We run table tennis halls and want a robot in each one that bounces and returns balls for visitors. We need a six-axis table tennis robot arm, 400 a year, for the steel bench beside our control cabinet; our own technicians will repair it.

1. Carry 3 kg at the tool face, with 560 mm of reach from the shoulder axis to the wrist centre.
2. Tool face to ISO 9409-1-31.5-4-M5. Supply a paddle for 40 mm balls, with a playing face at least 140 mm across in every direction.
3. Move the tool face at 4 m/s with the arm stretched, and turn at least 150° to each side.
4. Return to a taught point within 0.05 mm.
5. Weigh no more than 28 kg, so that two people can lift it.
6. Fit the bench: four M8 threads on a 140 mm square round the turning axis, and two 6 mm pins 80 mm apart, 77 mm to one side. With its plug in, the foot stays within 110 mm to each side of the axis and 300 mm behind it. Include dark trim for the bench.
7. Connect to our cabinet (220 V, single phase), whose cable ends in a size 10B heavy-duty plug that enters level from behind.
8. Bring four air lines (4 mm tube, 0.5 MPa) and an eight-core signal line to the forearm, for other tools.
9. Leave nothing between base and tool that a ball or a hand can catch.
10. Seal to IP65; the halls are hosed down.
11. Hold its pose when the power fails, and know its position afterwards. If control is lost, the three large joints must reach a solid end before any cable tears.
12. Run ten hours a day in short, quick strokes. Our technicians must be able to change wear parts on site with hand tools, and any battery from outside.
13. This is a middle-priced product: cost matters, but so does downtime.

The designer's answer:

**What the strokes ask of each joint**

1. **Load case.** The arm is level and stretched, with 3 kg at the flange, 639 mm from the shoulder. The payload gives 3 × 9.81 × 0.639 = 18.8 N m. The links, estimated at 11.3 kg beyond the shoulder, add about 31 N m, so J2 holds about 50 N m. The stretched inertia is estimated at 2.4 kg m².

2. **Reducers.** A planetary gearbox with 3 arcmin of play would let the flange move 639 × 0.00087 = 0.56 mm, against 0.05 mm allowed. All six axes therefore get strain wave reducers.

| Axis | Needs | Rated / peak, N m | Speed |
|---|---|---|---|
| J1 | 6.3 rad/s for 4 m/s; 73 / 2.4 = 30 rad/s² gets there in about 0.2 s | 33 / 73 | 450°/s |
| J2 | about 50 N m | 70 / 137 | 420°/s |
| J3 | payload 10.9 N m, about 19 with the links | 29 / 56 | 520°/s |
| J4 | about 2.6 N m, wrist bent square | 12 / 34 | 600°/s |
| J5 | about 2.6 N m | 5.4 / 18 | 600°/s |
| J6 | nothing while the load is centred | 3.5 / 8.3 | 800°/s |

J5 allows the 3 kg to stand about 90 mm beyond the flange. At the most loaded joint, eight M6 screws on a 50 mm circle carry J2's peak: 137 / (8 × 0.025) = 685 N each, by friction, which needs 4.6 kN of clamp at 0.15; a class 12.9 M6 gives over twice that.

**Drives on one side, cables on the other**

3. **Forked links.** A one-sided arm has fewer castings, but its cables must pass through the drive's own axis. At J2 the motor fills that axis. I fork the turret, the upper arm and the forearm: the reducer sits at one cheek, and the other carries a thin bearing on a hollow trunnion or sleeve that lets the harness through.

4. **J2 motor on its axis.** Beside the 104 mm reducer, a 60 mm motor needs 82 mm between axes and would reach 112 mm from J2. The shoulder has a radius of 60 mm. In line, the 106 mm motor lies in the barrel and trunnion and ends only 4.5 mm beyond them.

5. **J1, J3, J4 and J5 by belt.** A J3 motor in line would put 90 mm of motor into an elbow 100 mm wide, where the harness turns toward the forearm; so it lies beside the axis, in the upper arm. J1 and J4 get hollow reducers, because the harness runs through them in acetal tubes. J1's belt pulls 73 / (80 × 0.7) / 0.0143 = 91 N. At an assumed 9 N per mm of width, a 9 mm belt bears 81 N, so this one is 15 mm wide.

6. **Wrist.** The cup of an ultra-flat gear set lies inside the J5 hub, and the J6 motor drives its reducer directly. A 100 N wave spring sets J5's two main bearings against each other; wrist and payload weigh about 40 N. J2's peak can raise that to about 160 N, and the drive side's bearing, held both ways, takes what the spring can't.

**Reach and folding**

7. The upper arm is 270 mm. The forearm is 290 mm, set 20 mm off J3, so the reach is 270 + √(290² + 20²) = 560.7 mm. The upper arm is scooped at its crotch so that the folded forearm meets J3's buffer before it meets the casting.

**Solid ends for the large joints**

8. J1 has a 10 mm pin at 63 mm radius: 73 / 0.063 = 1160 N, which bends it at about 65 MPa. J2 has a padded steel sector, and J3 a lug in a buffered slot. With the arm's weight, J2's takes (137 + 50) / 0.0475 = 3.9 kN, and its pins and screws shear at 27 kN; J3's takes (56 + 19) / 0.0395 = 1.9 kN, 9 MPa in the lug. Both meet their buffers 1° past the range. J4 to J6 have software limits only.

**One harness, held between the joints**

9. Cables outside the arm would be easier to change, but they break need 9. Inside, clips and a clamp grip every strand, so J1 to J4 each work their own span. J2's span is 88 mm long and bends to an estimated 16 mm radius at the ends of the range. The harness is therefore a wear part.

10. Each motor has a spring-applied brake and a multi-turn encoder. One AA-size lithium cell behind a screw cap in the connector plate keeps the turn counts.

**Castings, covers and bearing seats**

11. At 400 a year, base, turret, upper arm, elbow and forearm are sand cast in A356 with 4 to 5 mm walls, and milled at their seats. Billets would lose most of their metal as chips, and die-casting tools would serve few parts. The shape needs draft, stock on the seats and bosses that the cores can form.

12. Covers are moulded in PBT-GF30, which stays stiff between screws. Metal limiters set the foam under them to 1.25 mm from 2 mm. The ports' surround is moulded in rubber.

13. Support bearings are 0.04 % tight. Aluminium outgrows steel by about 12 millionths per degree, so the grip is gone near 55 °C. Shoulders or a spring then keep the bearings in place.

**Making**
- Sand cast, milled, painted: base, turret, cable cheek, upper arm, cable prong, elbow, forearm.
- Turned: wrist body, nose, tool flange, sleeves, J5 hub, cap and shaft, acetal tubes, adapter, paddle holder.
- Laser-cut: the belt motors' plates, J2 stop, bottom plate, air plate, gaskets, trim, paddle blade.
- Bought: motors, reducers, belts, bearings, seals, connectors, clips, screws.

**Assembly**
1. Fit the J1 reducer, motor and belt in the base, then the turret. Tension each belt when it is fitted.
2. Build the J2 motor, reducer and stop into the upper arm, and bolt it to the drive cheek.
3. Add the J3 drive and the elbow. Hang the J4 belt on its motor, slide in the J4 reducer, and check the belt's mesh and tension through the open J3 bore.
4. Close the cable side with prong and cheek; add forearm, wrist, J6 and J5 belt.
5. Thread the harness upward from the base before its contacts go into their plugs. Wire the connector plate outside the base, and clip the harness at mid-travel.
6. Close the covers, push on the ports' surround, set the zeros with a 4 mm gauge pin, bolt the arm down and fit the paddle.

**Check against the brief**
1. Reach: met, 560.7 mm. Payload: met in torque, with J2 holding about 50 of its 70 N m by estimate; the tilting load on the reducers' bearings is to be tested.
2. Tool face and paddle: met; the rubber is 160 mm at its shortest.
3. Speed and turn: met; 7.85 × 0.639 = 5.0 m/s, and ±170°.
4. Repeatability: to be tested.
5. Mass: met; 25 kg with paddle, plug and trim.
6. Bench: met; 92 mm to the side at most and 267 mm behind. The trim lies flat on the bench beyond that, to 118 mm and 430 mm.
7. Cabinet connection: met for the plug's size; its contacts must match the socket's, and the cabinet must hold the controller, the six servo drives and the 24 V and 5 V supplies, which aren't part of the arm.
8. Air and signal lines: met but for the air tubes inside the arm, which are 3.2 mm, not 4 mm: is their smaller flow enough for your tools? With hoses plugged in, the forearm can't be folded right down and rolled over at once; the controller must bar that pose. The tubes and unions must be rated for 0.5 MPa, which isn't shown.
9. Nothing to catch: met for the arm's own cables and hoses, which run inside. Another tool's hoses run outside from the forearm and need a close sleeve, which isn't in the model yet. The air ports and signal socket stand up to 9.4 mm above their plate, so a rubber surround slopes up to them from the forearm. Beside the ports it sweeps a radius of 55.6 mm, and the upper arm is scooped to 57 mm, so the arm still folds. Pushed onto the plate's four screws, whose 4.5 mm heads it grips in holes moulded at 4.1 mm, it lifts off to plug in; the ports can catch while it's off, and its hold under the hose is to be tested. Missed at the folding joints, which can pinch a hand; people must stay out while it moves. Each hall needs a fixed guard beyond the paddle's reach, whose door switch cuts the drives' torque and the brakes' 24 V, and whose ball opening is too small to climb through and too far from the moving arm for anyone to reach it. The model below has neither this guard nor the buffers that 11 asks for, and both hold up its release.
10. IP65: to be tested.
11. Brakes are on all axes, their holding torque to be tested; position memory is met: at 0.3 mA a 2.4 Ah cell lasts 8000 h without power. The solid ends are met for peak drive torque and a slow overrun, but missed at full speed: ½ × 2.4 × 7.85² = 74 J is more than they absorb, and a lost controller can't prevent it. J1 to J3 need buffers with travel enough for their full-speed energy and the drives' push, to be worked out and crash-tested. That travel must come out of their present ranges, as the folded forearm has no room beyond J3's; J1 has 20° a side to spare. J2's 88 mm harness span stays slack, its holds at most 75 mm apart; J1's and J3's slack at their ends must be worked out.
12. The cell is changed from outside, with the controller on: met. J3's and J5's belts lie under covers. Easy service is missed elsewhere: J1's belt needs the arm unbolted, J4's needs forearm and reducer off, and both belts loop round the harness, whose nearer end must be unwired, drawn through them and wired again. Would a spare arm, swapped in while these belts or the harness are changed, keep the downtime short enough for you? Harness life and the drives' heat over ten hours are to be tested. The reducers' life has to be worked out from the strokes' mean torque and speed.
13. Cost: not costed; drives, castings, moulds and assembly have to be priced at 400 a year.

Other weak spots: the short motors aren't in general catalogues, so spares must be stocked. Some heavy bosses in the castings are fed through thin walls, so the first castings should be sectioned.

design.py (build123d, millimetres) builds the pieces and their assembly, and ends with product, the parts list, where each made piece names the folder of its shop programs. Its other words: bodies: what moves as one, the first standing still; joins: how the copies of a body hold; joints: a tree, each at 0 in the pose drawn; couples: gears, screws, belts and cables; cables: drawn only; order: each copy with the way it comes from, and how far; show: about six seconds of the product at work; stands: false if it is held, hung or bolted down; mounted: what a wall, door or bench holds; carries: the load of its use; yearly: how many are made in a year; spec: the ratings, loads, sizes and flows of such a product; drives: what moves each axis; tools: tool points with their payload; unit: two parts of one bought reducer or screw. Part 1 of 5:

FILE: design.py
"""Six-axis industrial arm, 3 kg and 560 mm, with a table tennis paddle.

Each link is drawn in its own frame, with the upper arm upright and the forearm level along +x.
The drives lie on the +y side, the harness on the -y side.
"""
import math
from bisect import bisect
from collections import namedtuple
from functools import cache
from itertools import accumulate

from build123d import *


# ---------------------------------------------------------------- axes
SHOULDER_Z, UPPER_ARM, ELBOW_OFFSET, FOREARM, FLANGE_X = 320, 270, 20, 290, 79
POSE = (13.5, 39.5, 27.5, 15, -71, 30.5)
TOOL_TURN = 45  # of the paddle on J6, at whose zero the flange's pin hole lies in the arm's plane
# J3 runs from -110 to +155, counted from the stretched arm
RANGES = ((-170, 170), (-110, 120), (-200, 65), (-200, 200), (-120, 120), (-350, 350))

# ---------------------------------------------------------------- common sizes
STOCK = 1.5  # on the cast faces that are machined
DRAFT = math.tan(math.radians(1.2))
COVER_WALL = 2.5
EDGE_BLEND, FORK_BLEND, HUB_BLEND = 2.5, 2, 3  # on the edges of the cheeks and of the forks, and round the elbow's hubs
GASKET, GASKET_GAP = 0.5, 0.4  # solid rubber between machined faces, free and squeezed
FOAM, FOAM_GAP = 2, 1.25  # foam under the covers, free and squeezed
LIMITER, SHORT_LIMITER, LONG_LIMITER = (3.8, 5), 3, 8  # metal sleeves in the covers set the foam's squeeze; their wide bores take up the moulding's shrinkage
WELL_D, WELL_BOSS = 6.4, 9.2  # round a cover screw's head
PILOT, OUT_PROUD = 2.5, 3  # depth of the recess that centres a link on a reducer's output, and how far that stands out of its housing
OUTPUT_PIN, OUTPUT_PIN_SUNK = (3, 8), 4.5  # clocks each link on its output
NOTCH = (4, 6, 1.2)  # width, length and depth of the two notches that line up across a joint at its zero
OVERRUN = 1  # degrees past the range at which J2 and J3 meet their buffers
LEAD = 0.5  # lead-in chamfers
TIGHT = 0.0004  # interference of a support bearing's seat, as a part of its diameter: it holds up to 55 C
SLIP, SWELL = 0.03, 0.02  # play of a sleeve in its bearing, and how much the J2 sleeve grows as it is pressed on
CORD, CORD_GROOVE = 1, (0.8, 1.4)  # an O-ring seals under each support bearing's inner ring, and keeps it from creeping
PITCH = {2: 0.4, 2.5: 0.45, 3: 0.5, 4: 0.7, 5: 0.8, 6: 1, 8: 1, 10: 1, 12: 1, 20: 1.5}
CLEAR = {2.5: 2.9, 3: 3.4, 4: 4.5, 5: 5.5, 6: 6.6, 8: 9}
CAP_HEAD = {2.5: (4.5, 2), 3: (5.5, 2.5), 4: (7, 3), 5: (8.5, 4), 6: (10, 5), 8: (13, 6)}  # ISO 4762: head, key
SUNK_HEAD = {3: (6.72, 2), 4: (8.96, 2.5)}  # ISO 10642: head, key
KEY = {6: (2, 0.8), 8: (3, 1.2), 14: (5, 2)}  # DIN 6885, by shaft: width, and height over the shaft

# ---------------------------------------------------------------- bought drives
# Short motors of a robot series, with the sizes of their class and of no one catalogue; the wrist's motor is a special
Motor = namedtuple("Motor", "watts side stator brake_d brake encoder_d encoder flange pilot_d pilot pcd screw shaft_d shaft grams")
MOTOR_400 = Motor(400, 60, 54, 52, 26, 44, 26, 7, 50, 3, 70, 4, 14, 25, 1600)
MOTOR_200 = MOTOR_400._replace(watts=200, stator=38, grams=1200)
MOTOR_150 = Motor(150, 40, 48, 38, 19, 34, 17, 5, 30, 2.5, 46, 3, 8, 16, 720)
MOTOR_50 = MOTOR_150._replace(watts=50, stator=30, shaft=18, grams=480)
MOTOR_WRIST = Motor(50, 38, 38, 38, 12, 34, 22, 0, 20, 2, 29, 3, 6, 13, 380)

# Strain wave units; z = 0 is the flange's seat, the output looks up; `pin` is the radius and angle of its dowel.
Hollow = namedtuple("Hollow", "od flange pcd n body depth out_z length bore shaft out_d out_pcd out_n out_m in_d in_pcd pin")
HOLLOW_20 = Hollow(95, 8, 84, 12, 74, 25.5, 19, 51.5, 21, 26, 62, 46, 8, 4, 34, 27.5, (24, 22.5))
HOLLOW_17 = Hollow(84, 7, 74, 12, 64, 28.5, 20, 56.5, 19, 24, 54, 40, 12, 3, 32, 25.5, (23, 15))
Unit = namedtuple("Unit", "od flange pcd n m start body top out_z out_d out_pcd out_n out_m thread wave_d wave bore hold pin")
UNIT_25 = Unit(104, 10, 95, 10, 4, 0, 86, 35, 40, 68, 50, 8, 6, 10, 62, 17, 14, 5, (25, 22.5))
UNIT_11 = Unit(56, 4, 48, 6, 3, 45, 39, 15, 18, 24, 14, 4, 3, 5.5, 27, 8, 6, 2.5, (8, 0))
# An ultra-flat component set, with no housing or bearings; z = 0 is the back of its cup's boss
Cup = namedtuple("Cup", "od length spline pcd n cup_d boss_d boss bore boss_pcd wave")
FLAT_14 = Cup(50, 11, 4.5, 44, 6, 35.6, 23, 2.4, 11, 17, 4)

# Round-tooth belts of 3 mm pitch: teeth of the reducer's pulley, the motor's pulley and the belt; width
Belt = namedtuple("Belt", "big small teeth width")
J1_BELT, J3_BELT, J4_BELT, J5_BELT = Belt(48, 30, 96, 15), Belt(44, 44, 145, 9), Belt(44, 32, 65, 9), Belt(26, 30, 88, 6)
BELT_PITCH, BELT_LAND, BELT_BACK, BELT_TOOTH = 3, 0.38, 0.8, (1.6, 1.17)  # HTD 3M; the teeth have no root radius
GROOVE_R, GROOVE_DEEP, GROOVE_TIP = 0.95, 1.28, 0.3  # HTD 3M
PULLEY_RECESS, PULLEY_WEB, PULLEY_MARGIN = 5, 5, 1  # a reducer's pulley: its recess, its web
SLOT_TRAVEL = 4  # of the motor plates, to tension the belts

# The harness: its strands, and the rubber-lined clips that close on bundles of 16, 12 and 10 of them
STRAND_D, HEAVY_D, EARTH_D, PAIR_D = 3.2, 4.2, 2.4, 1.4
CLIP_D = {"Harness clip": 15, "Arm clip": 13, "Lead clip": 12}
CLIP_REACH, CLIP_W, CLIP_BAND = 15, 10, 0.8

# ---------------------------------------------------------------- base
BASE_H, BASE_R_TOP, BASE_WALL = 152, 79, 5
FOOT, FOOT_H, FOOT_BOLTS, FOOT_PINS = 170, 11, 140, [(40, 77), (-40, 77)]
BOX_X, BOX_HALF, BOX_H = -150, 64, 144
TABLE_Z = 9  # the steel table's top; the foot bolts reach this far into it
PAD_HALF_X, PAD_Y, PAD_H = (54, 44), (92, 85), 141  # at the floor, at the top
PAD_STEP, FOOT_BLEND = (2.5, 5), 6  # the pad's face stands out as a panel, lower than its top
PLUG_AT, PLUG_Y = (12, 95), -85
FLOOR_T, FLOOR_SINK, FLOOR_LIP, FLOOR_OPENING = 4, 5.5, 12.5, 64  # the bottom plate stays 1 clear of the table
J1_SEAT, J1_BOSS_D, J1_MOTOR_Z = 161, 99, 112
STOP_R, STOP_PIN, STOP_SUNK, STOP_SLEEVE = 63, (10, 30), 20, (9.7, 13, 10)  # J1 stop: a hardened pin in a tight urethane sleeve
STOP_BOSS, STOP_RIB = 24, 7  # the boss round the pin, and the turret's rib that meets it
STOP_FLANK, STOP_FLANK_X, STOP_FLANK_H = (26, 12), 5 - STOP_R, 11  # the rib is milled to size on both flanks, to above the sleeve
BASE_CLIP, BASE_EARTH = (0, -50), (-25, -44)  # on posts under the roof
PANEL, PANEL_OPENING, PANEL_T, PANEL_DEEP, PANEL_Z = (120, 124), (96, 102), 4, 12, 72
SOCKET_AT, SOCKET_FLANGE, SOCKET_HOLES, SOCKET_CUT = (-25, 69), (43, 93), (32, 83), (35, 62)  # heavy-duty connector, size 10B
BOARD, BOARD_HOLES, BOARD_AT, BOARD_T, BOARD_GAP = (40, 56), (32, 48), (25, 92), 1.6, 6
CELL_PLUG, BACKUP_PLUGS = (2, -19), [(-9.5, 7.2 * k - 18) for k in range(6)]  # on the board
INLETS = [(y, 27) for y in (6, 18, 30, 42)]
CELL_AT, CELL_D, CELL_L, CELL_SUNK = (33.5, 46), 14.5, 50.5, 43.5
TRIM_T, TRIM_HALF, FRONT_TRIM, MIDDLE_TRIM, REAR_TRIM = 2, 118, (86, 152), (-199, -60), (-430, -200)
TRIM_SLOT = (-343, 45)  # for the cabinet's cable: its end and half its width

# ---------------------------------------------------------------- turret
# z, from x, to x, half width, fullness
TURRET_ROWS = [(151.5, -79, 79, 79, 2), (185, -78, 78, 79, 2), (212, -77, 77, 82, 2), (230, -73, 73, 86, 2.1), (246, -57, 57, 89, 2.4),
               (262, -44, 44, 92, 3.5), (278, -47, 47, 95, 4.6), (297, -56, 56, 98, 5.5)]
TURRET_Z, TURRET_WALL, CHEEK_R, CHEEK_CROWN = 153, 4.5, 60, 100
CHEEK_Y, CHEEK_SEAM, WINDOW_Z, WINDOW_R, SHOULDER_COVER_Z = 61.5, 82, 235, 8, 230
TURRET_SPLIT, TURRET_WEB = -38, 12
BACK_SCOOP, BACK_SCOOP_R = (-91, 250), 48.5  # lets the upper arm's belly lean back onto the J2 stop
TURRET_SCREWS = [(-57, 171), (-57, 205), (57, 171), (57, 217)]
SHOULDER_SCREWS = [(0, 372), (49, 337), (-49, 337), (32, 277), (-32, 277)]
LID_D, LID_HOLE, LID_PCD, LID_SEAT = 72, 56, 64, 232
J2_BEARING, TRUNNION = (90, 106, 8), (80, 86)  # the cast trunnion wears a steel sleeve
# Low in the cheek's neck, a bar squeezes the harness in a rubber wrap; above it the way opens out, so that the harness can bow to either side
CLAMP_Z, CLAMP, CLAMP_HOLES, CLAMP_WAY, WAY_HALF = 249, (37, 10, 3), 29, (21.6, 11.2), 26
WRAP, WRAP_SQUEEZE = 1.5, 0.3
J2_LUG, J2_LUG_ANGLE, J2_LUG_Y, J2_POCKET = (7, 17), 85, 51, (109, 71)  # J2 stop: a lug (width, half its angle) on the wall of a pocket (across, floor) in the cheek
SECTOR_W, SECTOR_T, SECTOR_WEB, SECTOR_PIN, STOP_PAD = 8, 20, 10, (5, 24), (7.5, 5, 19)  # it meets the padded ends of a dowelled steel sector

# ---------------------------------------------------------------- upper arm
BARREL_R, BARREL_Y, PRONG_R, PRONG_Y, ARM_SEAM, ARM_CROWN, ARM_WALL = 58, 60, 47.5, 51.5, 76, 98, 4.5
CROTCH_Z, CROTCH_R, ARM_SPLIT, PRONG_FLOOR, BELLY_Y = 157, 27.5, -24, 56.5, 57
FOLD, FOLD_R, FOLD_X = 69, 57, (88, 190)  # the crotch is scooped round the forearm, as it lies with the J3 buffer pressed flat
ARM_FRONT = [(50.5, 29), (41, 46), (29, 72), (21, 100), (19, 130), (21, 165), (27, 200), (37, 232)]
ARM_BACK = [(-57, 0, 232), (-61, 5, 195), (-59, 12, 160), (-56, 16, 128), (-53, 16, 100), (-50.5, 2, 72), (-51, 0, 46)]  # x at the waist, belly, z
LOBE, LOBE_R = (-24, 112), 46
ARM_COVER_SCREWS = [(21, 306), (-44, 258), (31.5, 233), (-66, 143), (15, 151), (-33, 72.5)]
ARM_SCREWS, ARM_SCREW_Y, ARM_PINS = [(24, 65), (-43, 61), (-46, 149), (0, 148), (0, -51.5)], -46, [(48, -17.5), (-48, -17.5)]
J2_SEAT, J2_MOTOR_Y = 40, 32
J3_SEAT, J3_MOTOR_X, J3_MOTOR_Y = 50, -19, 66
J3_BEARING, SLEEVE_SEAT, SLEEVE_FLANGE, SLEEVE_PCD = (50, 65, 7), -58, (68, 3), 60
ARM_CLIP, ARM_EARTH, ARM_CLIP_Y = (-40, 186), (3, 176), -63
COUPLING_AT, COUPLING, COUPLING_PLUG, COUPLING_HOLES = (-51, 121), (18, 22, 10), 16, 12  # joins the J2 motor's leads to the harness, under the cover
GUIDE_Z, GUIDE_SLOT, GUIDE_T, GUIDE_PCD = 34.4, (24, 13), 6, 75  # leads the harness into the trunnion, clear of metal
BRACKET_T, BRACKET_CLIP = 3, (-CLIP_REACH, 14)  # holds the harness just beyond the J2 axis
SLEEVE_FLOAT = 0.4  # the J3 sleeve finds its place in the bearing before it is screwed tight
SLEEVE_SHOULDER, SLEEVE_END_PLAY = 52.5, 0.5  # its shoulder keeps the bearing in the elbow, and stands this far off the inner ring
J3_STOP_R, J3_LUG, J3_SLOT, J3_BUFFER = 39.5, (7.5, 20), (9, 9.5), 3  # J3 stop: a lug (width, half its angle) in an arc slot, whose round ends hold buffers that reach this far out of them

# ---------------------------------------------------------------- elbow
# x, from z, to z, half width, fullness
ELBOW_ROWS = [(-49.5, -58, 27, 39, 3), (-38, -59, 41, 42, 2.9), (-20, -59, 56, 45, 2.7), (5, -59, 65, 46, 2.6), (28, -55, 67, 46, 2.4),
              (47, -39, 67, 46, 2.15), (65.5, -26, 66, 46, 2)]
ELBOW_BACK, ELBOW_FRONT, ELBOW_Y, ELBOW_HUB_R, ELBOW_WALL = -48, 64, 50, 47, 4
CAP_ROWS = [(-71.5, -43, -6, 20, 2.4), (-69.7, -48, -1, 27, 2.8), (-65, -53, 6, 33, 3), (-57.5, -56, 16.5, 37, 3), (ELBOW_BACK - FOAM_GAP, -58, 28, 39, 3)]
CAP_SCREWS = [(y, z) for y in (-29, 29) for z in (10, -41)]
ZERO_PLATE, ZERO_HOLES, ZERO_X, ZERO_Z = (36, 8, 1.5), 28, 46, 67.5
J4_MOTOR_X, J4_PLATE_SCREWS, J4_BELT_ROOM = 17, [(-7, -44.5), (7, -44.5)], 50
ELBOW_EARTH, ELBOW_EARTH_X, ELBOW_CLIP, ELBOW_CLIP_Y = (-30, -18), -42, (-6, 8), 7
SEAL = (64, 72, 4)

# ---------------------------------------------------------------- forearm
FOREARM_ROWS = [(63, -46, 46, 46, 2), (90, -46, 46, 46, 2), (120, -45, 45, 47, 2.6), (155, -44, 44, 49.5, 3.4), (200, -43, 43, 51.5, 4), (250, -42, 42, 51.5, 4.5)]
FOREARM_X, FOREARM_WALL, TIP_R, TIP_CROWN, FORK_Y, FOREARM_SEAM, FOREARM_COVER_X = 64.6, 4, 40, 51.5, 25, 36, 92
FOREARM_CROWN = 0.01  # gives its flat top and bottom draft from the parting
COLLAR_R, SCOOP_R, SWING_R = FOREARM_ROWS[0][3], 34.5, 40.5
FOREARM_SCREWS = [(148, 32), (148, -32), (245, 33), (245, -33), (323, 0)]
COLLAR_SCREW_X, COLLAR_SCREW_R, COLLAR_SCREW_ANGLES = 88.5, 45.6, (58, 122, 238, 302)  # they close the tapped holes for a user's bracket
J4_SEAL_X, BULKHEAD, BULKHEAD_BORE, SCREW_FACE = 75, 7, 30, 49  # the bulkhead is screwed to the J4 output
ACCESS_CAP, ACCESS_X = (47, 7), 229  # closes the driver's way to those screws; its rim lies in the scoop behind the wrist
AIR_PLATE, AIR_X, AIR_Z = (76, 24, 4), 149, 46
AIR_OPENING = (63, 14)
LEAD_CLIP, FOREARM_EARTH, LEAD_CLIP_Y, LEAD_POST = (140, -24), (160, -25), -12, 7
AIR_PORTS, SIGNAL_X = (122, 133, 144, 155), 172
UNION_RING, UNION_HEAD, UNION_SUNK = (8, 10), 4.5, 12  # thread and head across; height over the plate, and depth in it; low, to clear the folded upper arm
SURROUND, SURROUND_RIM = (-12, 4.2, 8.6, 1.6), 17.6  # round the ports: its low end, its height at the ports and at the socket, over the plate, and how much it widens per mm down; its rim round the socket
J5_MOTOR_Y, J5_BELT_Y, ROOT_Y = 27, 44.3, 27.5  # the prongs' roots are solid to this width
# The drive prong holds the wrist both ways, on a hub in a ball bearing; the J5 gear set lies inside that hub, under a cap
OUTPUT_BEARING, PILOT_BEARING, CAP_BEARING = (40, 50, 6), (5, 11, 4), (8, 14, 4)
J5_LIP, J5_SHIM, J5_PILOT, RING_SHOULDER = 26.5, 1, 1, 1.5  # the bearing's shoulder, the shim on it, the recesses in the wrist, and how far a shoulder covers a ring
HUB_PCD, HUB_ANGLES, HUB_PIN_ANGLE, HUB_BORE = 29, (60, 90, 120, 240, 270, 300), 30, 37.6  # its screws stand where the wrist's wall is thick
J5_CAP_D, J5_CAP_T, J5_CAP_FLAT, J5_CAP_PCD, J5_CAP_ANGLES, J5_CAP_BOSS = 62, 4, 27.5, 56, (45, 90, 135, 225, 270, 315), 17
J5_SHAFT_END, J5_SHAFT_FLAT = 46, 1
J5_SHAFT_PLAY = 0.1  # between its two bearings, so that they take none of the wrist's preload
# The cable prong's bearing floats on a sleeve that turns with the wrist and grips the J6 leads in a rubber insert
J5_BEARING, J5_BEARING_SUNK, J5_SLEEVE_END, J5_SLEEVE_PCD, LEAD_INSERT, LEAD_INSERT_SUNK, LEAD_SQUEEZE, LEAD_GAP = (35, 44, 5), 1, -32, 27, (18, 4), 3, 0.6, 4
# A wave spring between the wrist and that bearing's inner ring holds the bearing on its shoulder, and takes the end play out of the wrist
J5_SPRING, J5_SPRING_WAVES, J5_SPRING_FREE = (35.3, 38.5, 0.55), 4, 3.8

# ---------------------------------------------------------------- wrist and tool
WRIST_R, WRIST_Y, NECK_D, NECK_X, NOSE_X, NOSE_D = 38, 23.5, 65, 41.5, 55, 67
J6_MOTOR_X, J6_SEAT, WRIST_BORE, WRIST_FLOOR = 44, 49, 39.4, -29
LEAD_GROOVE_D, LEAD_GROOVE_R, LEAD_GROOVE_ANGLE, LEAD_GROOVE_END = 12, 18.5, 55, -6  # the J6 leads slide in along it, under the cable side
LEAD_WAY = (9, 11, 9)  # from the groove to the sleeve: its width, its length and its floor
TOOL_D, TOOL_PCD, TOOL_RECESS, TOOL_PROUD, TOOL_SPIGOT = 40, 31.5, 20, 6, 4  # ISO 9409-1-31.5-4-M5
ADAPTER_X, HOLDER_X, TONGUE_X, TONGUE_HALF, TONGUE_Z = 104, 109, 170, 10.5, (-6, 8)
PADDLE_X, PADDLE_R, CHORD_X, TANG_X, BLADE_Z, BLADE_T, RUBBER_T = 258, 92, 190, 125, -4, 6, 2
PADDLE_SCREWS = [(x, y) for x in (138, 161) for y in (-6, 6)]


# ================================================================ drawing aids
SIDES = {"+X": (1, 0, 0), "-X": (-1, 0, 0), "+Y": (0, 1, 0), "-Y": (0, -1, 0), "+Z": (0, 0, 1), "-Z": (0, 0, -1)}
UP = (Align.CENTER, Align.CENTER, Align.MIN)
DOWN = (Align.CENTER, Align.CENTER, Align.MAX)


def point(axis, at, level):
    """The point at `level` on an axis; `at` holds its other two coordinates, in order."""
    return Vector({"X": (level, *at), "Y": (at[0], level, at[1]), "Z": (*at, level)}[axis[-1]])


def on(side, at, level):
    """A place whose z looks to `side`."""
    return Plane(point(side, at, level), x_dir=point(side, (1, 0), 0), z_dir=SIDES[side]).location


def sign(side):
    return 1 if side[0] == "+" else -1


def arc(centre, r, *angles):
    return [(centre[0] + r * math.cos(math.radians(a)), centre[1] + r * math.sin(math.radians(a))) for a in angles]


def ring(pcd, count, centre=(0, 0), start=0):
    return arc(centre, pcd / 2, *(start + 360 * k / count for k in range(count)))


def grid(size, centre=(0, 0)):
    return [(centre[0] + i * size[0] / 2, centre[1] + j * size[1] / 2) for i, j in ((1, 1), (-1, 1), (-1, -1), (1, -1))]


def rod(axis, d, a, b, at=(0, 0), end_d=None):
    """A cylinder from a to b along an axis; with end_d, a cone."""
    plane = Plane(on(("+" if b > a else "-") + axis, at, a))
    return Solid.make_cone(d / 2, end_d / 2, abs(b - a), plane) if end_d else Solid.make_cylinder(d / 2, abs(b - a), plane)


def slab(x=(-400, 400), y=(-400, 400), z=(-400, 400)):
    return Solid.make_box(abs(x[1] - x[0]), abs(y[1] - y[0]), abs(z[1] - z[0]), Plane((min(x), min(y), min(z))))


def rounded(points, r=0):
    """A flat outline through the corners, rounded by r."""
    face = Face(Wire.make_polygon([(*p, 0) for p in points]))
    return face.fillet_2d(r, face.vertices()) if r else face


def pad(size, centre=(0, 0), r=0):
    return rounded(grid(size, centre), r)


def disc(d, centre=(0, 0)):
    return Face(Wire.make_circle(d / 2, Plane((*centre, 0))))


def pear(r1, r2, c):
    """The outline round a circle at the origin and one at x = c."""
    a = math.asin((r1 - r2) / c)
    p, q = (r1 * math.sin(a), r1 * math.cos(a)), (c + r2 * math.sin(a), r2 * math.cos(a))
    return Face(Wire([Edge.make_line(p, q), Edge.make_three_point_arc(q, (c + r2, 0), (q[0], -q[1])), Edge.make_line((q[0], -q[1]), (p[0], -p[1])),
                      Edge.make_three_point_arc((p[0], -p[1]), (-r1, 0), p)]))


def wedge(half, back=0):
    """Opens along x, between lines that stand `back` from the two radii."""
    apex = (back / math.sin(math.radians(half)), 0)
    return rounded([apex, *arc(apex, 100, -half, 0, half)])


def band(pcd, width, half, back=0):
    """A piece of a ring, about x."""
    return ((disc(pcd + width) - disc(pcd - width)) & wedge(half, back)).faces()[0]


def loop(points):
    return Wire([Edge.make_spline([Vector(p) for p in points], periodic=True, parameters=list(range(len(points) + 1)))])


def laid(face, axis, level):
    """A flat outline, stood square to an axis at `level`."""
    return {"X": Plane.YZ.offset(level), "Y": Plane.XZ.offset(-level), "Z": Plane.XY.offset(level)}[axis[-1]].location * face


def prism(face, axis, a, b):
    return Solid.extrude(laid(face, axis, a), point(axis, (0, 0), b - a))


def taper(axis, *levels):
    """A straight-sided solid through (level, outline) pairs."""
    return Solid.make_loft([laid(face, axis, level).outer_wire() for level, face in levels], ruled=True)


def turned(profile):
    """The solid of a (radius, z) outline about z."""
    return Solid.revolve(Plane.XZ.location * rounded(profile), 360, Axis.Z)


def one(shape):
    return max(shape if isinstance(shape, list) else shape.solids(), key=lambda s: s.volume)


def less(shape, *tools):
    return one(shape.cut(*tools))


def both(shape, tool):
    return one(shape.intersect(tool))


def joined(shape, *others):
    return one(shape.fuse(*others))


def blended(shape, r, where):
    """Rounds those edges of a sculpted skin whose middles lie `where`."""
    skin = max(shape.faces(), key=lambda face: face.area)
    return one(shape.fillet(r, [edge for edge in skin.edges() if where(edge @ 0.5)]))


def oval(a0, a1, b, n, count=32):
    """A section from a0 to a1, b to each side; n = 2 is an ellipse, 6 nearly square."""
    power = lambda v: math.copysign(abs(v) ** (2 / n), v)
    fine = [((a0 + a1) / 2 - (a1 - a0) / 2 * power(math.cos(t)), b * power(math.sin(t))) for t in (k * math.pi / 400 for k in range(801))]
    run = [0, *accumulate(math.dist(p, q) for p, q in zip(fine, fine[1:]))]
    spots = [(bisect(run, s := run[-1] * k / count) - 1, s) for k in range(count)]
    return [tuple(p + (q - p) * (s - run[i]) / (run[i + 1] - run[i]) for p, q in zip(fine[i], fine[i + 1])) for i, s in spots]


def even(rows, count):
    """Rows at even steps, on curves that pass through the given ones without overshoot."""
    steps = [math.hypot(b[0] - a[0], max(abs(v - u) for u, v in zip(a[1:4], b[1:4]))) for a, b in zip(rows, rows[1:])]
    rates = [[(v - u) / h for u, v in zip(a, b)] for a, b, h in zip(rows, rows[1:], steps)]
    slopes = [rates[0], *([2 * p * q / (p + q) if p * q > 0 else 0 for p, q in zip(a, b)] for a, b in zip(rates, rates[1:])), rates[-1]]
    out = []
    for i in range(count):
        s, k = i * sum(steps) / (count - 1), 0
        while k < len(steps) - 1 and s > steps[k]:
            s, k = s - steps[k], k + 1
        t, h = s / steps[k], steps[k]
        out.append([(1 + 2 * t) * (1 - t) ** 2 * a + t * (1 - t) ** 2 * h * p + t * t * (3 - 2 * t) * b + t * t * (t - 1) * h * q
                    for a, b, p, q in zip(rows[k], rows[k + 1], slopes[k], slopes[k + 1])])
    return out


def thinned(rows, wall):
    """The rows of the room inside a wall."""
    near = [(rows[max(k - 1, 0)], rows[min(k + 1, len(rows) - 1)]) for k in range(len(rows))]
    step = lambda a, b, i: wall * math.hypot(1, (b[i] - a[i]) / (b[0] - a[0]))
    return [(r[0], r[1] + step(a, b, 1), r[2] - step(a, b, 2), r[3] - step(a, b, 3), r[4]) for r, (a, b) in zip(rows, near)]


def barrel_end(centre, r, crown, n):
    """Rows that close a link round its joint, with a domed face to each side."""
    turns = [math.radians(a) for a in (0, 15, 30, 42, 53, 63, 72, 80, 85)]
    return [(centre + r * math.sin(t), -r * math.cos(t), r * math.cos(t), crown * (1 - math.sin(t) ** n) ** (1 / n), n + (2.2 - n) * math.sin(t) ** 8) for t in turns]


def sculpt(rows, axis, count, crown=0):
    """A smooth solid through rows along x or z; with `crown`, its flat sides rise toward y = 0."""
    put = (lambda s, a, y: (s, y, a)) if axis == "X" else (lambda s, a, y: (a, y, s))
    return Solid.make_loft([loop([put(s, a * (1 + crown * (n - 2) * (0.4 - abs(y) / b)), y) for a, y in oval(a0, a1, b, n)]) for s, a0, a1, b, n in even(rows, count)])


def inset(points, by):
    """An anticlockwise outline, moved inward."""
    p, n = [Vector(q) for q in points], len(points)
    ways = [((p[(k + 1) % n] - p[k]).normalized() + (p[k] - p[k - 1]).normalized()).normalized() for k in range(n)]
    return [(q.X - by * w.Y, q.Y + by * w.X) for q, w in zip(p, ways)]


def layers(levels):
    """A smooth solid through (y, outline) pairs."""
    return Solid.make_loft([loop([(x, y, z) for x, z in points]) for y, points in levels])


# ---------------------------------------------------------------- machined features
# `side` is where the tool comes from; `top` and `floor` are levels along that axis.
Flat = namedtuple("Flat", "name side top floor outline", defaults=[None])
Seat = namedtuple("Seat", "name side top floor d at fit mouth island", defaults=[(0, 0), False, None, 0])
Holes = namedtuple("Holes", "name side top kind d depth spots through jig", defaults=[False, False])


def tap_drill_depth(holes):
    return holes.depth + (0.5 if holes.through else 3 * PITCH[holes.d])


def cutters(feature):
    """The solids that a machined feature takes away."""
    f, axis, s = feature, feature.side[1], sign(feature.side)
    if isinstance(f, Flat):
        return [prism(f.outline or pad((800, 800)), axis, f.floor, f.top + s)]
    if isinstance(f, Seat):
        r, deep = f.d / 2, abs(f.top - f.floor) + 1
        lead = [(r, abs(f.mouth - f.floor) - LEAD), (r + LEAD, abs(f.mouth - f.floor)), (r + LEAD, deep)] if f.mouth is not None else [(r, deep)]
        return [on(f.side, f.at, f.floor) * turned([(f.island / 2, 0), (r, 0), *lead, (f.island / 2, deep)])]
    r, tip = f.d / 2, math.tan(math.radians(20))
    if f.kind == "tap":
        core, deep = (f.d - PITCH[f.d]) / 2, tap_drill_depth(f)
        end = [(r, -deep), (0, -deep)] if f.through else [(r, -f.depth), (core, -f.depth), (core, -deep), (0, -deep - core * tip)]
    elif f.kind == "countersink":
        end = [(r, 0), (0, -r)]
    else:
        end = [(r, -f.depth), (0, -f.depth - (0 if f.through or f.kind in ("counterbore", "gap") else r * tip))]
    tool = turned([(0, 0.2), (r, 0.2), *end])
    return [on(f.side, at, f.top) * tool for at in f.spots]


def machine(features):
    """Cuts the features into the part that is being built."""
    for stage in (Flat, Seat, Holes):
        if tools := [tool for f in features if isinstance(f, stage) for tool in cutters(f)]:
            add(tools, mode=Mode.SUBTRACT, clean=False)


def sunk_holes(name, side, top, m, depth, spots):
    return [Holes(name, side, top, "drill", CLEAR[m], depth, spots, True), Holes(name, side, top, "countersink", SUNK_HEAD[m][0] + 0.04, 0, spots)]


def zero_notch(side, top, centre, r, angle, length=NOTCH[1]):
    """A notch in a joint's rim of radius r; at the axis' zero a gauge pin lies in it and its mate."""
    half = NOTCH[0] / 2
    return Flat("zero notch", side, top, top - sign(side) * length, Pos(*centre) * Rot(0, 0, angle) * Pos(r - NOTCH[2] + half, 0) * pear(half, half, 6))


def pin_hole(side, top, drive, centre=(0, 0), through=0):
    """The hole for the dowel of an output that comes from `side`."""
    r, angle = drive.pin
    return Holes("output pin", side, top, "ream", OUTPUT_PIN[0], through or OUTPUT_PIN_SUNK, arc(centre, r, -angle if side == "-Y" else angle), bool(through))


def seat_d(bearing):
    return round(bearing[1] * (1 - TIGHT), 2)


def shoulder_d(bearing):
    """The bore of a shoulder that touches only the outer ring."""
    return bearing[1] - 2 * RING_SHOULDER


def pitch_r(teeth):
    return teeth * BELT_PITCH / (2 * math.pi)


def centres(belt):
    """The distance between a belt's two pulleys."""
    r1, r2, c = pitch_r(belt.big), pitch_r(belt.small), belt.teeth * BELT_PITCH / 3
    for _ in range(20):
        a = math.asin((r1 - r2) / c)
        c = (belt.teeth * BELT_PITCH - r1 * (math.pi + 2 * a) - r2 * (math.pi - 2 * a)) / (2 * math.cos(a))
    return c


J1_OUT, J2_OUT, J3_OUT = J1_SEAT + HOLLOW_20.out_z, J2_SEAT + UNIT_25.out_z, J3_SEAT - HOLLOW_17.out_z
J4_OUT, J5_OUT, J6_OUT = ELBOW_FRONT + HOLLOW_17.out_z, WRIST_Y - J5_PILOT, J6_SEAT + UNIT_11.out_z
J5_RING_TOP = J5_LIP + OUTPUT_BEARING[2]
J5_SPLINE_Y = J5_RING_TOP + J5_SHIM
J5_SET_TOP = J5_SPLINE_Y + FLAT_14.spline
J5_CUP_Y = J5_SET_TOP - FLAT_14.length
J2_AT, J3_AT, J4_AT, J5_AT = (0, SHOULDER_Z), (0, UPPER_ARM), (0, ELBOW_OFFSET), (FOREARM, 0)
J1_MOTOR = (-centres(J1_BELT), 0)
J3_MOTOR = (J3_MOTOR_X, UPPER_ARM - math.sqrt(centres(J3_BELT) ** 2 - J3_MOTOR_X ** 2))
J4_MOTOR = (0, ELBOW_OFFSET - centres(J4_BELT))
J5_MOTOR = (FOREARM - centres(J5_BELT), 0)


# ================================================================ base
J1_PLATE_SCREWS = grid((44, 72), J1_MOTOR)
FLOOR_SCREWS = [*arc((0, 0), 69, 0, 70, 290), (-95, 54), (-95, -54), (-137, 0)]
PANEL_SCREWS = [(y, PANEL_Z + z) for y in (-54, 54) for z in (-56, 0, 56)]
BASE_ZERO = (-130, -40)
BASE_ZERO_SCREWS = [(BASE_ZERO[0], BASE_ZERO[1] + k * ZERO_HOLES / 2) for k in (-1, 1)]
REAR_BOLTS = [at for at in grid((FOOT_BOLTS, FOOT_BOLTS)) if at[0] < 0]


def floor_outline(r):
    """The round of the base and its box, as the bottom plate covers them."""
    half, back = r - 15, -68 - r
    shape = (disc(2 * r) + pad((-back, 2 * half), (back / 2, 0))).faces()[0]
    return shape.fillet_2d(10, [v for v in shape.vertices() if v.X < -1])


@cache
def base_outside():
    top, lean, (step, drop) = BASE_H + STOCK, BASE_H * DRAFT, PAD_STEP
    toe = BASE_R_TOP + (BASE_H - FOOT_H - FOOT_BLEND) * DRAFT + FOOT_BLEND - 0.2
    cove = less(rod("Z", 2 * toe, FOOT_H - 3, FOOT_H + FOOT_BLEND - 0.2), Solid.make_torus(toe, FOOT_BLEND, Plane.XY.offset(FOOT_H + FOOT_BLEND - 0.1)))
    box = lambda more: pad((-BOX_X + STOCK, 2 * (BOX_HALF + more)), ((BOX_X - STOCK) / 2, 0), 3)
    side = lambda k, narrower, back: pad((2 * (PAD_HALF_X[k] - narrower), PAD_Y[k] - back - 40), (0, -(PAD_Y[k] - back + 40) / 2), 5 - narrower)
    soft = lambda block, r: block.fillet(r, block.edges().group_by(Axis.Z)[-1])
    with BuildPart() as outside:
        add(rod("Z", 2 * (BASE_R_TOP + lean), -STOCK, top, end_d=2 * BASE_R_TOP))
        add(soft(taper("Z", (-STOCK, box(lean)), (BOX_H, box(0))), 2))
        add(soft(taper("Z", (-STOCK, side(0, 0, step)), (PAD_H, side(1, 0, step))), 3))
        add(soft(taper("Z", (-STOCK, side(0, 3, 0)), (PAD_H - drop, side(1, 3, 0))), 1))
        add(soft(taper("Z", (-STOCK, pad((FOOT + 0.6, FOOT + 0.6), r=12)), (FOOT_H, pad((FOOT, FOOT), r=12))), 1.5))
        add(both(cove, taper("Z", (FOOT_H - 4, pad((FOOT - 1, FOOT - 1))), (FOOT_H + FOOT_BLEND, pad((FOOT - 7, FOOT - 7))))))
        add([rod("Z", 15, FOOT_H, BOX_H + 1, at, 20) for at in REAR_BOLTS], mode=Mode.SUBTRACT)
        add(rod("Z", J1_BOSS_D + 0.5, top, J1_SEAT + STOCK, end_d=J1_BOSS_D))
        add(taper("Z", (BOX_H, pad((13, 41), BASE_ZERO, 4)), (BOX_H + 2, pad((12, 40), BASE_ZERO, 4))))
    return outside.part.solid()


@cache
def base_room():
    r, half, back, lean = BASE_R_TOP - BASE_WALL, BOX_HALF - BASE_WALL, BOX_X + 7, BASE_H * DRAFT * 0.9
    box = lambda more: pad((-back, 2 * (half + more)), (back / 2, 0), 9)
    side = lambda k: pad((2 * PAD_HALF_X[k] - 11, PAD_Y[k] - 48), (0, -(PAD_Y[k] + 32) / 2), 4)
    with BuildPart() as room:
        add(rod("Z", 2 * (r + lean), FLOOR_LIP, BASE_H - 6, end_d=2 * r))
        add(taper("Z", (FLOOR_LIP, box(lean)), (BOX_H - 4.5, box(0))))
        add(taper("Z", (FLOOR_LIP, side(0)), (PAD_H - BASE_WALL, side(1))))
        add([rod("Z", 12, J1_MOTOR_Z + 4 - STOCK, BASE_H, at, 14) for at in (*J1_PLATE_SCREWS, BASE_CLIP, BASE_EARTH)], mode=Mode.SUBTRACT)
        add([rod("Z", 25, FLOOR_LIP, BOX_H, at, 30) for at in REAR_BOLTS], mode=Mode.SUBTRACT)
        add(rod("Z", STOP_BOSS, BASE_H - STOP_SUNK - 5, BASE_H, (STOP_R + 2, 0)), mode=Mode.SUBTRACT)
        # bosses that keep the outer screws' holes blind
        add([rod("Z", 9, FLOOR_LIP - 1, FLOOR_LIP + 4, at) for at in FLOOR_SCREWS], mode=Mode.SUBTRACT)
        add([rod("Z", 7, BOX_H - 7, BOX_H, at) for at in BASE_ZERO_SCREWS], mode=Mode.SUBTRACT)
        add([prism(pad((18, 10), (y + math.copysign(4, y), z), 4), "X", BOX_X, BOX_X + 11.5) for y, z in PANEL_SCREWS], mode=Mode.SUBTRACT)
        add(prism(floor_outline(FLOOR_OPENING), "Z", -STOCK, FLOOR_LIP))
        add(rod("Z", HOLLOW_20.body - 2 * STOCK, BASE_H - 7, J1_SEAT + STOCK))
        add(prism(pad(PANEL_OPENING, (0, PANEL_Z), 7), "X", BOX_X - 8, BOX_X + 10))
    return room.part.solid()


@cache
def base_cuts():
    h = HOLLOW_20
    return [
        Flat("mounting face", "-Z", -STOCK, 0),
        Flat("recess for the bottom plate", "-Z", 0, FLOOR_SINK, floor_outline(75)),
        *[Seat("motor plate boss", "-Z", J1_MOTOR_Z + 2, J1_MOTOR_Z + 4, 23, at) for at in J1_PLATE_SCREWS],
        *[Seat("clip and earth post", "-Z", J1_MOTOR_Z + 2, J1_MOTOR_Z + 4, 23, at) for at in (BASE_CLIP, BASE_EARTH)],
        Holes("foot bolts", "-Z", 0, "drill", CLEAR[8], FOOT_H + 1, grid((FOOT_BOLTS, FOOT_BOLTS)), True),
        Holes("locating pins", "-Z", 0, "ream", 6, 6, FOOT_PINS),
        Holes("bottom plate", "-Z", FLOOR_SINK, "tap", 4, 6.7, FLOOR_SCREWS),
        Flat("reducer seat", "+Z", J1_SEAT + STOCK, J1_SEAT, disc(J1_BOSS_D + 30)),
        Seat("deck", "+Z", J1_SEAT, BASE_H, 2 * BASE_R_TOP + 8, island=J1_BOSS_D - 1),
        zero_notch("+Z", BASE_H, (0, 0), BASE_R_TOP, 90),
        Seat("reducer bore", "+Z", J1_SEAT, BASE_H - 7, h.body, fit=True, mouth=J1_SEAT),
        Flat("zero plate pad", "+Z", BOX_H + 2, BOX_H + 1, pad((26, 56), BASE_ZERO, 11)),
        Holes("reducer flange", "+Z", J1_SEAT, "tap", 3, 9, ring(h.pcd, h.n)),
        Holes("stop pin", "+Z", BASE_H, "ream", STOP_PIN[0], STOP_SUNK + 0.5, [(STOP_R, 0)]),
        Holes("zero plate", "+Z", BOX_H + 1, "tap", 2.5, 4.3, BASE_ZERO_SCREWS),
        Flat("connector face", "-X", BOX_X - 5, BOX_X),
        Holes("connector plate", "-X", BOX_X, "tap", 4, 6.7, PANEL_SCREWS),
        Seat("plug face", "-Y", PLUG_Y - 4, PLUG_Y, 27, PLUG_AT),
        Holes("service plug", "-Y", PLUG_Y, "tap", 20, 7, [PLUG_AT], True),
        Holes("motor plate", "-Z", J1_MOTOR_Z + 4, "tap", 4, 10, J1_PLATE_SCREWS, jig=True),
        Holes("clip and earth", "-Z", J1_MOTOR_Z + 4, "tap", 4, 8, [BASE_CLIP, BASE_EARTH], jig=True),
    ]


def make_base():
    with BuildPart() as base:
        add(base_outside())
        add(base_room(), mode=Mode.SUBTRACT)
        machine(base_cuts())
    return base.part


# ================================================================ turret
TURRET_PIN = (0, J1_OUT + TURRET_WEB / 2)  # the J2 bearing centres the cable cheek; this pin, in a slot, only keeps it upright
TURRET_EARTH = arc(J2_AT, 39, 250)
CLAMP_SCREWS = [(k * CLAMP_HOLES / 2, CLAMP_Z) for k in (-1, 1)]
TRUNNION_END = -CHEEK_Y - J2_BEARING[2]
CLAMP_Y = TRUNNION_END - CLAMP_WAY[1]


def j2_lug(more=0):
    (wide, half), d = J2_LUG, UNIT_25.pcd
    return Pos(*J2_AT) * Rot(0, 0, J2_LUG_ANGLE) * band(d, wide + 2 * more, half + math.degrees(2 * more / d))


def j2_pocket():
    """The sector's way round the reducer; the lug's lower half is left standing on its wall."""
    face = (disc(J2_POCKET[0]) - (wedge(J2_LUG[1]) - disc(UNIT_25.body - 6))).faces()[0]
    return Pos(*J2_AT) * Rot(0, 0, J2_LUG_ANGLE) * face.fillet_2d(3, [v for v in face.vertices() if v.X > UNIT_25.pcd / 2])


def harness_way(less_by=0):
    """The clamp's channel, and the funnel above it."""
    narrow, wide = CLAMP_WAY[0] / 2 - less_by, WAY_HALF - less_by
    half = [(narrow, WINDOW_Z + 1 + less_by), (narrow, CLAMP_Z + CLAMP[1] / 2 + 1 + less_by), (wide, CLAMP_Z + 19 + less_by), (wide, SHOULDER_Z - 20)]
    return rounded([*half, *[(-x, z) for x, z in half[::-1]]], 4.5)


def back_scoop(more=0):
    return rod("Y", 2 * (BACK_SCOOP_R + more), -120, 120, BACK_SCOOP)


@cache
def turret_skin(wall=0):
    rows = [*TURRET_ROWS, (SHOULDER_Z, -CHEEK_R, CHEEK_R, CHEEK_CROWN, 6)]
    rows = thinned(rows, wall)[:-1]
    if wall:
        rows[0] = (rows[0][0] - 1, *rows[0][1:])
    return sculpt([*rows, *barrel_end(SHOULDER_Z, CHEEK_R - wall, CHEEK_CROWN - wall, 6)], "Z", 22)


def turret_window(more=0):
    """The gap between the cheeks, which widens to front and back."""
    gap = lambda by: pad((2 * (CHEEK_Y + by), 300), (0, WINDOW_Z - by + 150), WINDOW_R + by)
    return taper("X", (-100, gap(more + 100 * DRAFT)), (0, gap(more)), (100, gap(more + 100 * DRAFT)))


def shoulder_cover_outline(by=0):
    """The covers' reach: a tongue down the cheek's neck, and everything above it."""
    half = [(17 - 0.7 * by, SHOULDER_COVER_Z + by), (31 - 0.9 * by, 265 + 0.5 * by), (70 - by, 315 + 0.4 * by), (70 - by, 400 - by)]
    face = rounded([*half, *[(-x, z) for x, z in half[::-1]]])
    return face.fillet_2d(7.5 - by, [v for v in face.vertices() if v.Y < SHOULDER_COVER_Z + 10])


@cache
def turret_outside():
    """Both halves as one, with the covers' room taken off and stock on the cheeks."""
    lands = [rod("Y", 2 * CHEEK_R - 3, s * (CHEEK_Y - STOCK), s * (CHEEK_Y + 4), J2_AT) for s in (1, -1)]
    seats = [prism(shoulder_cover_outline(1), "Y", s * (CHEEK_SEAM + STOCK), s * 120) for s in (1, -1)]
    hub = rod("Y", 92, CHEEK_SEAM, J2_OUT + 7 + STOCK, J2_AT)
    lug = prism(j2_lug(STOCK), "Y", J2_LUG_Y - STOCK, CHEEK_Y)
    body = blended(less(turret_skin(), turret_window(0.2)), EDGE_BLEND, lambda p: p.Z > 225)
    return joined(less(body, back_scoop(), *seats), *lands, hub, lug)

@cache
def turret_rooms():
    """The room under the web, and the one above it that runs up into both cheeks."""
    inside = both(turret_skin(TURRET_WALL), slab(y=(4 - CHEEK_SEAM, CHEEK_SEAM - 4), z=(100, SHOULDER_Z - 52)))
    bosses = [prism(pad((22, 22), (x + math.copysign(4.5, x), z + 4.5), 6.5), "Y", -75, TURRET_SPLIT + 15) for x, z in TURRET_SCREWS]
    lug = slab((-90, 10 - STOP_R), (-STOP_RIB / 2 - STOCK, STOP_RIB / 2 + STOCK), (TURRET_Z - 2 * STOCK, J1_OUT + 1))
    under = less(inside, slab(z=(J1_OUT, 400)), rod("Z", HOLLOW_20.out_d + 8, J1_OUT - PILOT - STOCK, J1_OUT + 1), lug, *bosses)
    above = less(inside, slab(z=(0, J1_OUT + TURRET_WEB)), turret_window(5.5), back_scoop(5), rod("Y", 2 * CHEEK_R - 4, -100, 100, J2_AT), *bosses,
                 rod("Z", HOLLOW_20.out_d + 2, J1_OUT, J1_OUT + TURRET_WEB + STOCK), rod("Z", LID_D + 12, LID_SEAT - 7, 240))
    neck = prism(pad((30, 24), (0, 250), 8), "Y", 70, 90)
    low = CLAMP_Z - CLAMP[1] / 2
    saddle = [slab((-CLAMP[0] / 2 - 1, CLAMP[0] / 2 + 1), (-90, -CHEEK_Y), (low, low + CLAMP[1])), slab((-50, 50), (TRUNNION_END - STOCK, -CHEEK_Y), (low, SHOULDER_Z))]
    return under, joined(less(above, *saddle), neck)


@cache
def turret_blank():
    return both(turret_outside(), slab(y=(TURRET_SPLIT - STOCK, 200)))


def turret_pockets():
    return [rod("Z", LID_HOLE - 2 * STOCK, LID_SEAT - 10, WINDOW_Z + 1), rod("Y", 87 - 2 * STOCK, CHEEK_Y - 3, J2_OUT - 4 - STOCK, J2_AT)]


def cheek_cuts(side):
    """The seat of a shoulder cover."""
    s, seat = sign(side), shoulder_cover_outline()
    return [Flat("cover seat", side, s * (CHEEK_SEAM + 5), s * CHEEK_SEAM, (seat - disc(93, J2_AT)).faces()[0] if s > 0 else seat),
            Holes("cover screws", side, s * CHEEK_SEAM, "tap", 3, 6.5, SHOULDER_SCREWS)]


@cache
def turret_cuts():
    h, u, web = HOLLOW_20, UNIT_25, J1_OUT + TURRET_WEB
    return [
        Flat("split face", "-Y", TURRET_SPLIT - STOCK, TURRET_SPLIT, pad((220, 150), (0, 190))),
        Holes("cheek screws", "-Y", TURRET_SPLIT, "tap", 5, 10, TURRET_SCREWS),
        Holes("cheek pin", "-Y", TURRET_SPLIT, "ream", 4, 6.5, [TURRET_PIN]),
        *cheek_cuts("+Y"),
        Flat("stop lug", "-Y", J2_LUG_Y - STOCK, J2_LUG_Y, j2_lug(12)),
        Flat("land", "-Y", J2_LUG_Y, CHEEK_Y, (disc(2 * CHEEK_R + 28, J2_AT) - j2_lug()).faces()[0]),
        Flat("pocket for the stop", "-Y", CHEEK_Y, J2_POCKET[1], j2_pocket()),
        Seat("room for the reducer", "-Y", CHEEK_Y, J2_OUT - 4, 88, J2_AT),
        Seat("J2 pilot", "-Y", J2_OUT - 4 - STOCK, J2_OUT, u.out_d, J2_AT, True, J2_OUT - 4),
        pin_hole("-Y", J2_OUT, u, J2_AT),
        zero_notch("-Y", CHEEK_Y, J2_AT, BARREL_R, 180, NOTCH[0]),
        Seat("hub face", "+Y", J2_OUT + 7 + STOCK, J2_OUT + 7, 96, J2_AT),
        Holes("J2 output", "+Y", J2_OUT + 7, "drill", CLEAR[u.out_m], 7, ring(u.out_pcd, u.out_n, J2_AT), True),
        Holes("grease plug", "+Y", J2_OUT + 7, "tap", 10, 7, [J2_AT], True),
        Holes("earth", "+Y", J2_OUT + 7, "tap", 4, 6.3, TURRET_EARTH),
        Flat("foot", "-Z", TURRET_Z - STOCK, TURRET_Z),
        *[Flat("stop rib", "-Z", TURRET_Z, TURRET_Z + STOP_FLANK_H, pad(STOP_FLANK, (STOP_FLANK_X, s * (STOP_RIB + STOP_FLANK[1]) / 2), 4.5)) for s in (1, -1)],
        Seat("hub face", "-Z", J1_OUT - PILOT - STOCK, J1_OUT - PILOT, h.out_d + 9),
        Seat("J1 pilot", "-Z", J1_OUT - PILOT, J1_OUT, h.out_d, fit=True, mouth=J1_OUT - PILOT),
        pin_hole("-Z", J1_OUT, h),
        zero_notch("-Z", TURRET_Z, (0, 0), BASE_R_TOP, 90),
        Seat("room for the input shaft", "-Z", J1_OUT, J1_OUT + 1.5, h.shaft + 2),
        Seat("guide tube", "-Z", J1_OUT + 1.5, web + 2, h.bore - 1, fit=True),
        Holes("J1 output", "-Z", J1_OUT, "drill", CLEAR[h.out_m], TURRET_WEB + 2, ring(h.out_pcd, h.out_n), True),
        Seat("lid recess", "+Z", WINDOW_Z, LID_SEAT, LID_D + 0.4),
        Seat("lid opening", "+Z", LID_SEAT, LID_SEAT - 8, LID_HOLE),
        Seat("screw face", "+Z", web + STOCK, web, LID_HOLE - 0.5),
        Holes("lid", "+Z", LID_SEAT, "tap", 3, 3.9, ring(LID_PCD, 4, start=45), jig=True),
    ]


def make_turret():
    with BuildPart() as turret:
        add(turret_blank())
        add([*turret_rooms(), *turret_pockets()], mode=Mode.SUBTRACT)
        machine(turret_cuts())
    return turret.part


@cache
def cheek_blank():
    return both(turret_outside(), slab(y=(-200, TURRET_SPLIT + STOCK)))


def cheek_pockets():
    return [rod("Y", 95, 3 - CHEEK_Y, -90, J2_AT), rod("Y", J2_BEARING[1] - 2 * STOCK, 3 - CHEEK_Y, STOCK - CHEEK_Y - J2_BEARING[2], J2_AT),
            prism(harness_way(STOCK), "Y", TRUNNION_END - STOCK, -90)]


@cache
def cable_cheek_cuts():
    return [
        Flat("split face", "+Y", TURRET_SPLIT + STOCK, TURRET_SPLIT, pad((220, 150), (0, 190))),
        Holes("cheek screws", "+Y", TURRET_SPLIT, "drill", CLEAR[5], 9, TURRET_SCREWS, True),
        Flat("slot for the pin", "+Y", TURRET_SPLIT, TURRET_SPLIT - 6.5, Pos(TURRET_PIN[0], TURRET_PIN[1] - 1) * Rot(0, 0, 90) * pear(2.02, 2.02, 2)),
        *cheek_cuts("-Y"),
        Seat("land", "+Y", STOCK - CHEEK_Y, -CHEEK_Y, 2 * CHEEK_R + 2, J2_AT),
        Seat("support bearing", "+Y", -CHEEK_Y, -CHEEK_Y - J2_BEARING[2] - 0.3, seat_d(J2_BEARING), J2_AT, True, -CHEEK_Y),
        Seat("bearing relief", "+Y", STOCK - CHEEK_Y - J2_BEARING[2], -CHEEK_Y - J2_BEARING[2] - 1.3, 100, J2_AT),
        Holes("screw heads", "-Y", -66, "counterbore", 10, 20, TURRET_SCREWS),
        Flat("harness way", "-Y", -CHEEK_SEAM, TRUNNION_END, harness_way()),
        Flat("clamp seat", "-Y", -CHEEK_SEAM, CLAMP_Y, harness_clamp_outline(1)),
        Holes("harness clamp", "-Y", CLAMP_Y, "tap", 3, 7.8, CLAMP_SCREWS),
        Flat("foot", "-Z", TURRET_Z - STOCK, TURRET_Z),
    ]


def make_cable_cheek():
    with BuildPart() as cheek:
        add(cheek_blank())
        add([*turret_rooms(), *cheek_pockets()], mode=Mode.SUBTRACT)
        machine(cable_cheek_cuts())
    return cheek.part


# ================================================================ upper arm
ARM_HEAD = arc(J3_AT, PRONG_R, -15, 15, 45, 75, 105, 135, 165)
ARM_COVER = [*arc(LOBE, LOBE_R, 270, 298, 326), (19.5, 108), *ARM_FRONT[4:], *ARM_HEAD, *[(x - belly, z) for x, belly, z in ARM_BACK[:4]], *arc(LOBE, LOBE_R, 192, 218, 244)]
J3_PLATE_SCREWS = [(J3_MOTOR[0] + x, J3_MOTOR[1] + z) for x, z in ((-26, 40), (16, 40), (-38, 0))]
GUIDE_SCREWS, BRACKET_Y = arc((0, 0), GUIDE_PCD / 2, 55, 125), TRUNNION_END - GUIDE_T - BRACKET_T
J3_LUG_Y = J3_SLOT[1] - ELBOW_Y - 1
SECTOR_ANGLE = J2_LUG_ANGLE + sum(RANGES[1]) / 2 + 180
SECTOR_SCREW_ANGLES, SECTOR_PIN_ANGLES = (-180 / UNIT_25.n, 180 / UNIT_25.n), (-6, 6)
COUPLING_SCREWS = [(COUPLING_AT[0], COUPLING_AT[1] + k * COUPLING_HOLES / 2) for k in (-1, 1)]


def arm_outline(y):
    """The upper arm's side outline, y out from its middle: slim at the waist, with a belly toward the covers."""
    full = math.sin(math.pi / 2 * min(max(y / BELLY_Y, 0), 1) ** 2.2) ** 2
    back = [(x - belly * full, z) for x, belly, z in ARM_BACK]
    return [*arc((0, 0), BARREL_R, 270, 294, 318, 342, 6), *ARM_FRONT, *ARM_HEAD, *back, *arc((0, 0), BARREL_R, 156, 178, 200, 223, 246)]


def arm_level(y, s, wall=0):
    """The outline at y, with the draft of the half on side s; the two halves agree where they meet."""
    run = BARREL_Y - s * y
    lean = DRAFT * (-run if run < 0 else run * (BARREL_Y - ARM_SPLIT) / (BARREL_Y - s * ARM_SPLIT))
    return y, inset(arm_outline(s * y), lean + wall)


def fork_gap(more=0):
    corners = [(-PRONG_Y - more, CROTCH_Z - 1 - more), (PRONG_Y + more, CROTCH_Z + 1 - more), (PRONG_Y + more, 400), (-PRONG_Y - more, 400)]
    return prism(rounded(corners, CROTCH_R + more), "X", -150, 150)


def fold_scoop(more=0):
    return Pos(0, 0, UPPER_ARM) * Rot(0, FOLD, 0) * rod("X", 2 * (FOLD_R + more), *FOLD_X, J4_AT)


def j3_lug(more=0):
    return Pos(*J3_AT) * Rot(0, 0, -90) * band(2 * J3_STOP_R, J3_LUG[0] + 2 * more, J3_LUG[1] + math.degrees(more / J3_STOP_R))


def stop_arc(first, last, width):
    with BuildSketch() as slot:
        SlotArc(Edge.make_circle(J3_STOP_R, start_angle=first, end_angle=last), width)
    return slot.sketch.face()


@cache
def arm_outside(s):
    """The drive side (s = 1) or the cable side (-1), with stock."""
    ends = (ARM_SPLIT - s * STOCK, s * (ARM_SEAM + STOCK))
    skin = layers([arm_level(s * y, s) for y in range(-36 if s > 0 else 12, 85, 12)])
    relief = less(slab(y=(s * BARREL_Y, s * 100), z=(-100, 104)), rod("Y", 2 * LOBE_R + 0.8, s * (BARREL_Y - 1), s * 101, LOBE, 2 * LOBE_R - 1))
    fork = blended(less(skin, fork_gap(), fold_scoop()), FORK_BLEND, lambda p: p.Z > 100 and s * ARM_SPLIT - 11 < s * p.Y < PRONG_Y + 1)
    shape = less(both(fork, slab(y=ends)), relief)
    if s > 0:
        return joined(shape, rod("Y", HOLLOW_17.od + 0.4, PRONG_Y + 1, J3_SEAT - STOCK, J3_AT, HOLLOW_17.od))
    lug = taper("Y", (-PRONG_Y - 1, j3_lug(STOCK + 0.3)), (J3_LUG_Y + STOCK, j3_lug(STOCK)))
    return joined(shape, lug, rod("Y", J2_BEARING[0] + 7, 1 - BARREL_Y, TRUNNION_END - STOCK, end_d=TRUNNION[1] + 2 * STOCK))


@cache
def arm_room(s):
    """The trunk's room, open to the split, and the pocket under the cover."""
    wall = ARM_WALL + 0.3
    trunk = both(layers([arm_level(s * y, s, wall) for y in range(-36 if s > 0 else 12, 73, 12)]), slab(y=(ARM_SPLIT - s * 3, s * (BARREL_Y - 5))))
    bosses = [rod("Y", 18 if s < 0 and at == ARM_SCREWS[0] else 11, ARM_SPLIT - s * 5, ARM_SPLIT + 14 if s > 0 else -BARREL_Y, at) for at in (*ARM_SCREWS, *ARM_PINS)]
    solid = [rod("Y", 2 * BARREL_R + 2, J2_MOTOR_Y - STOCK, 70)] if s > 0 else []
    floor = slab(y=(s * (PRONG_FLOOR - 4), s * 70), z=(LOBE[1] - LOBE_R, 400))
    trunk = less(trunk, fork_gap(ARM_WALL - 0.5), fold_scoop(ARM_WALL), slab(z=(CROTCH_Z + 12, 400)), floor, *bosses, *solid)
    pocket = prism(Face(loop(inset(ARM_COVER, ARM_WALL))), "Y", s * PRONG_FLOOR, s * (ARM_SEAM + 3))
    pads = [rod("Y", 8.4, s * 50, s * 90, at) for at in ARM_COVER_SCREWS]
    if s > 0:
        pads += [rod("Y", 2 * PRONG_R - 4, 50, J3_SEAT + 12, J3_AT), *[rod("Y", 12, 50, J3_MOTOR_Y + STOCK, at) for at in J3_PLATE_SCREWS]]
        window = pad((63, 64), J3_MOTOR, 12) + pad((18, 20), (J3_MOTOR[0], J3_MOTOR[1] - 29), 4)
        ways = [prism(window.faces()[0], "Y", 45, PRONG_FLOOR + 1)]
    else:
        pads += [rod("Y", 2 * PRONG_R - 4, -50, SLEEVE_SEAT - STOCK, J3_AT), *[rod("Y", 11, -50, ARM_CLIP_Y - STOCK, at) for at in (ARM_CLIP, ARM_EARTH)],
                 prism(pad((10, COUPLING[1]), COUPLING_AT, 4.5), "Y", -50, ARM_CLIP_Y - STOCK)]
        ways = [prism(pad((44, 54), (-20, 108), 14), "Y", -45, -PRONG_FLOOR - 1), less(rod("Y", TRUNNION[0], -50, -72), *[rod("Y", 9, -49, -73, at) for at in GUIDE_SCREWS])]
    return joined(trunk, less(pocket, *pads), *ways)


def arm_pockets(s):
    if s < 0:
        return [rod("Y", SLEEVE_SHOULDER - 2 * STOCK, -50, -62, J3_AT)]
    return [rod("Y", HOLLOW_17.body - 2 * STOCK, J3_SEAT - 3, J3_SEAT + 14, J3_AT), rod("Y", UNIT_25.od - 2 * STOCK, J2_SEAT + STOCK, BARREL_Y + 1),
            rod("Y", MOTOR_400.pilot_d - 2 * STOCK, J2_MOTOR_Y - 3, J2_SEAT + 3)]
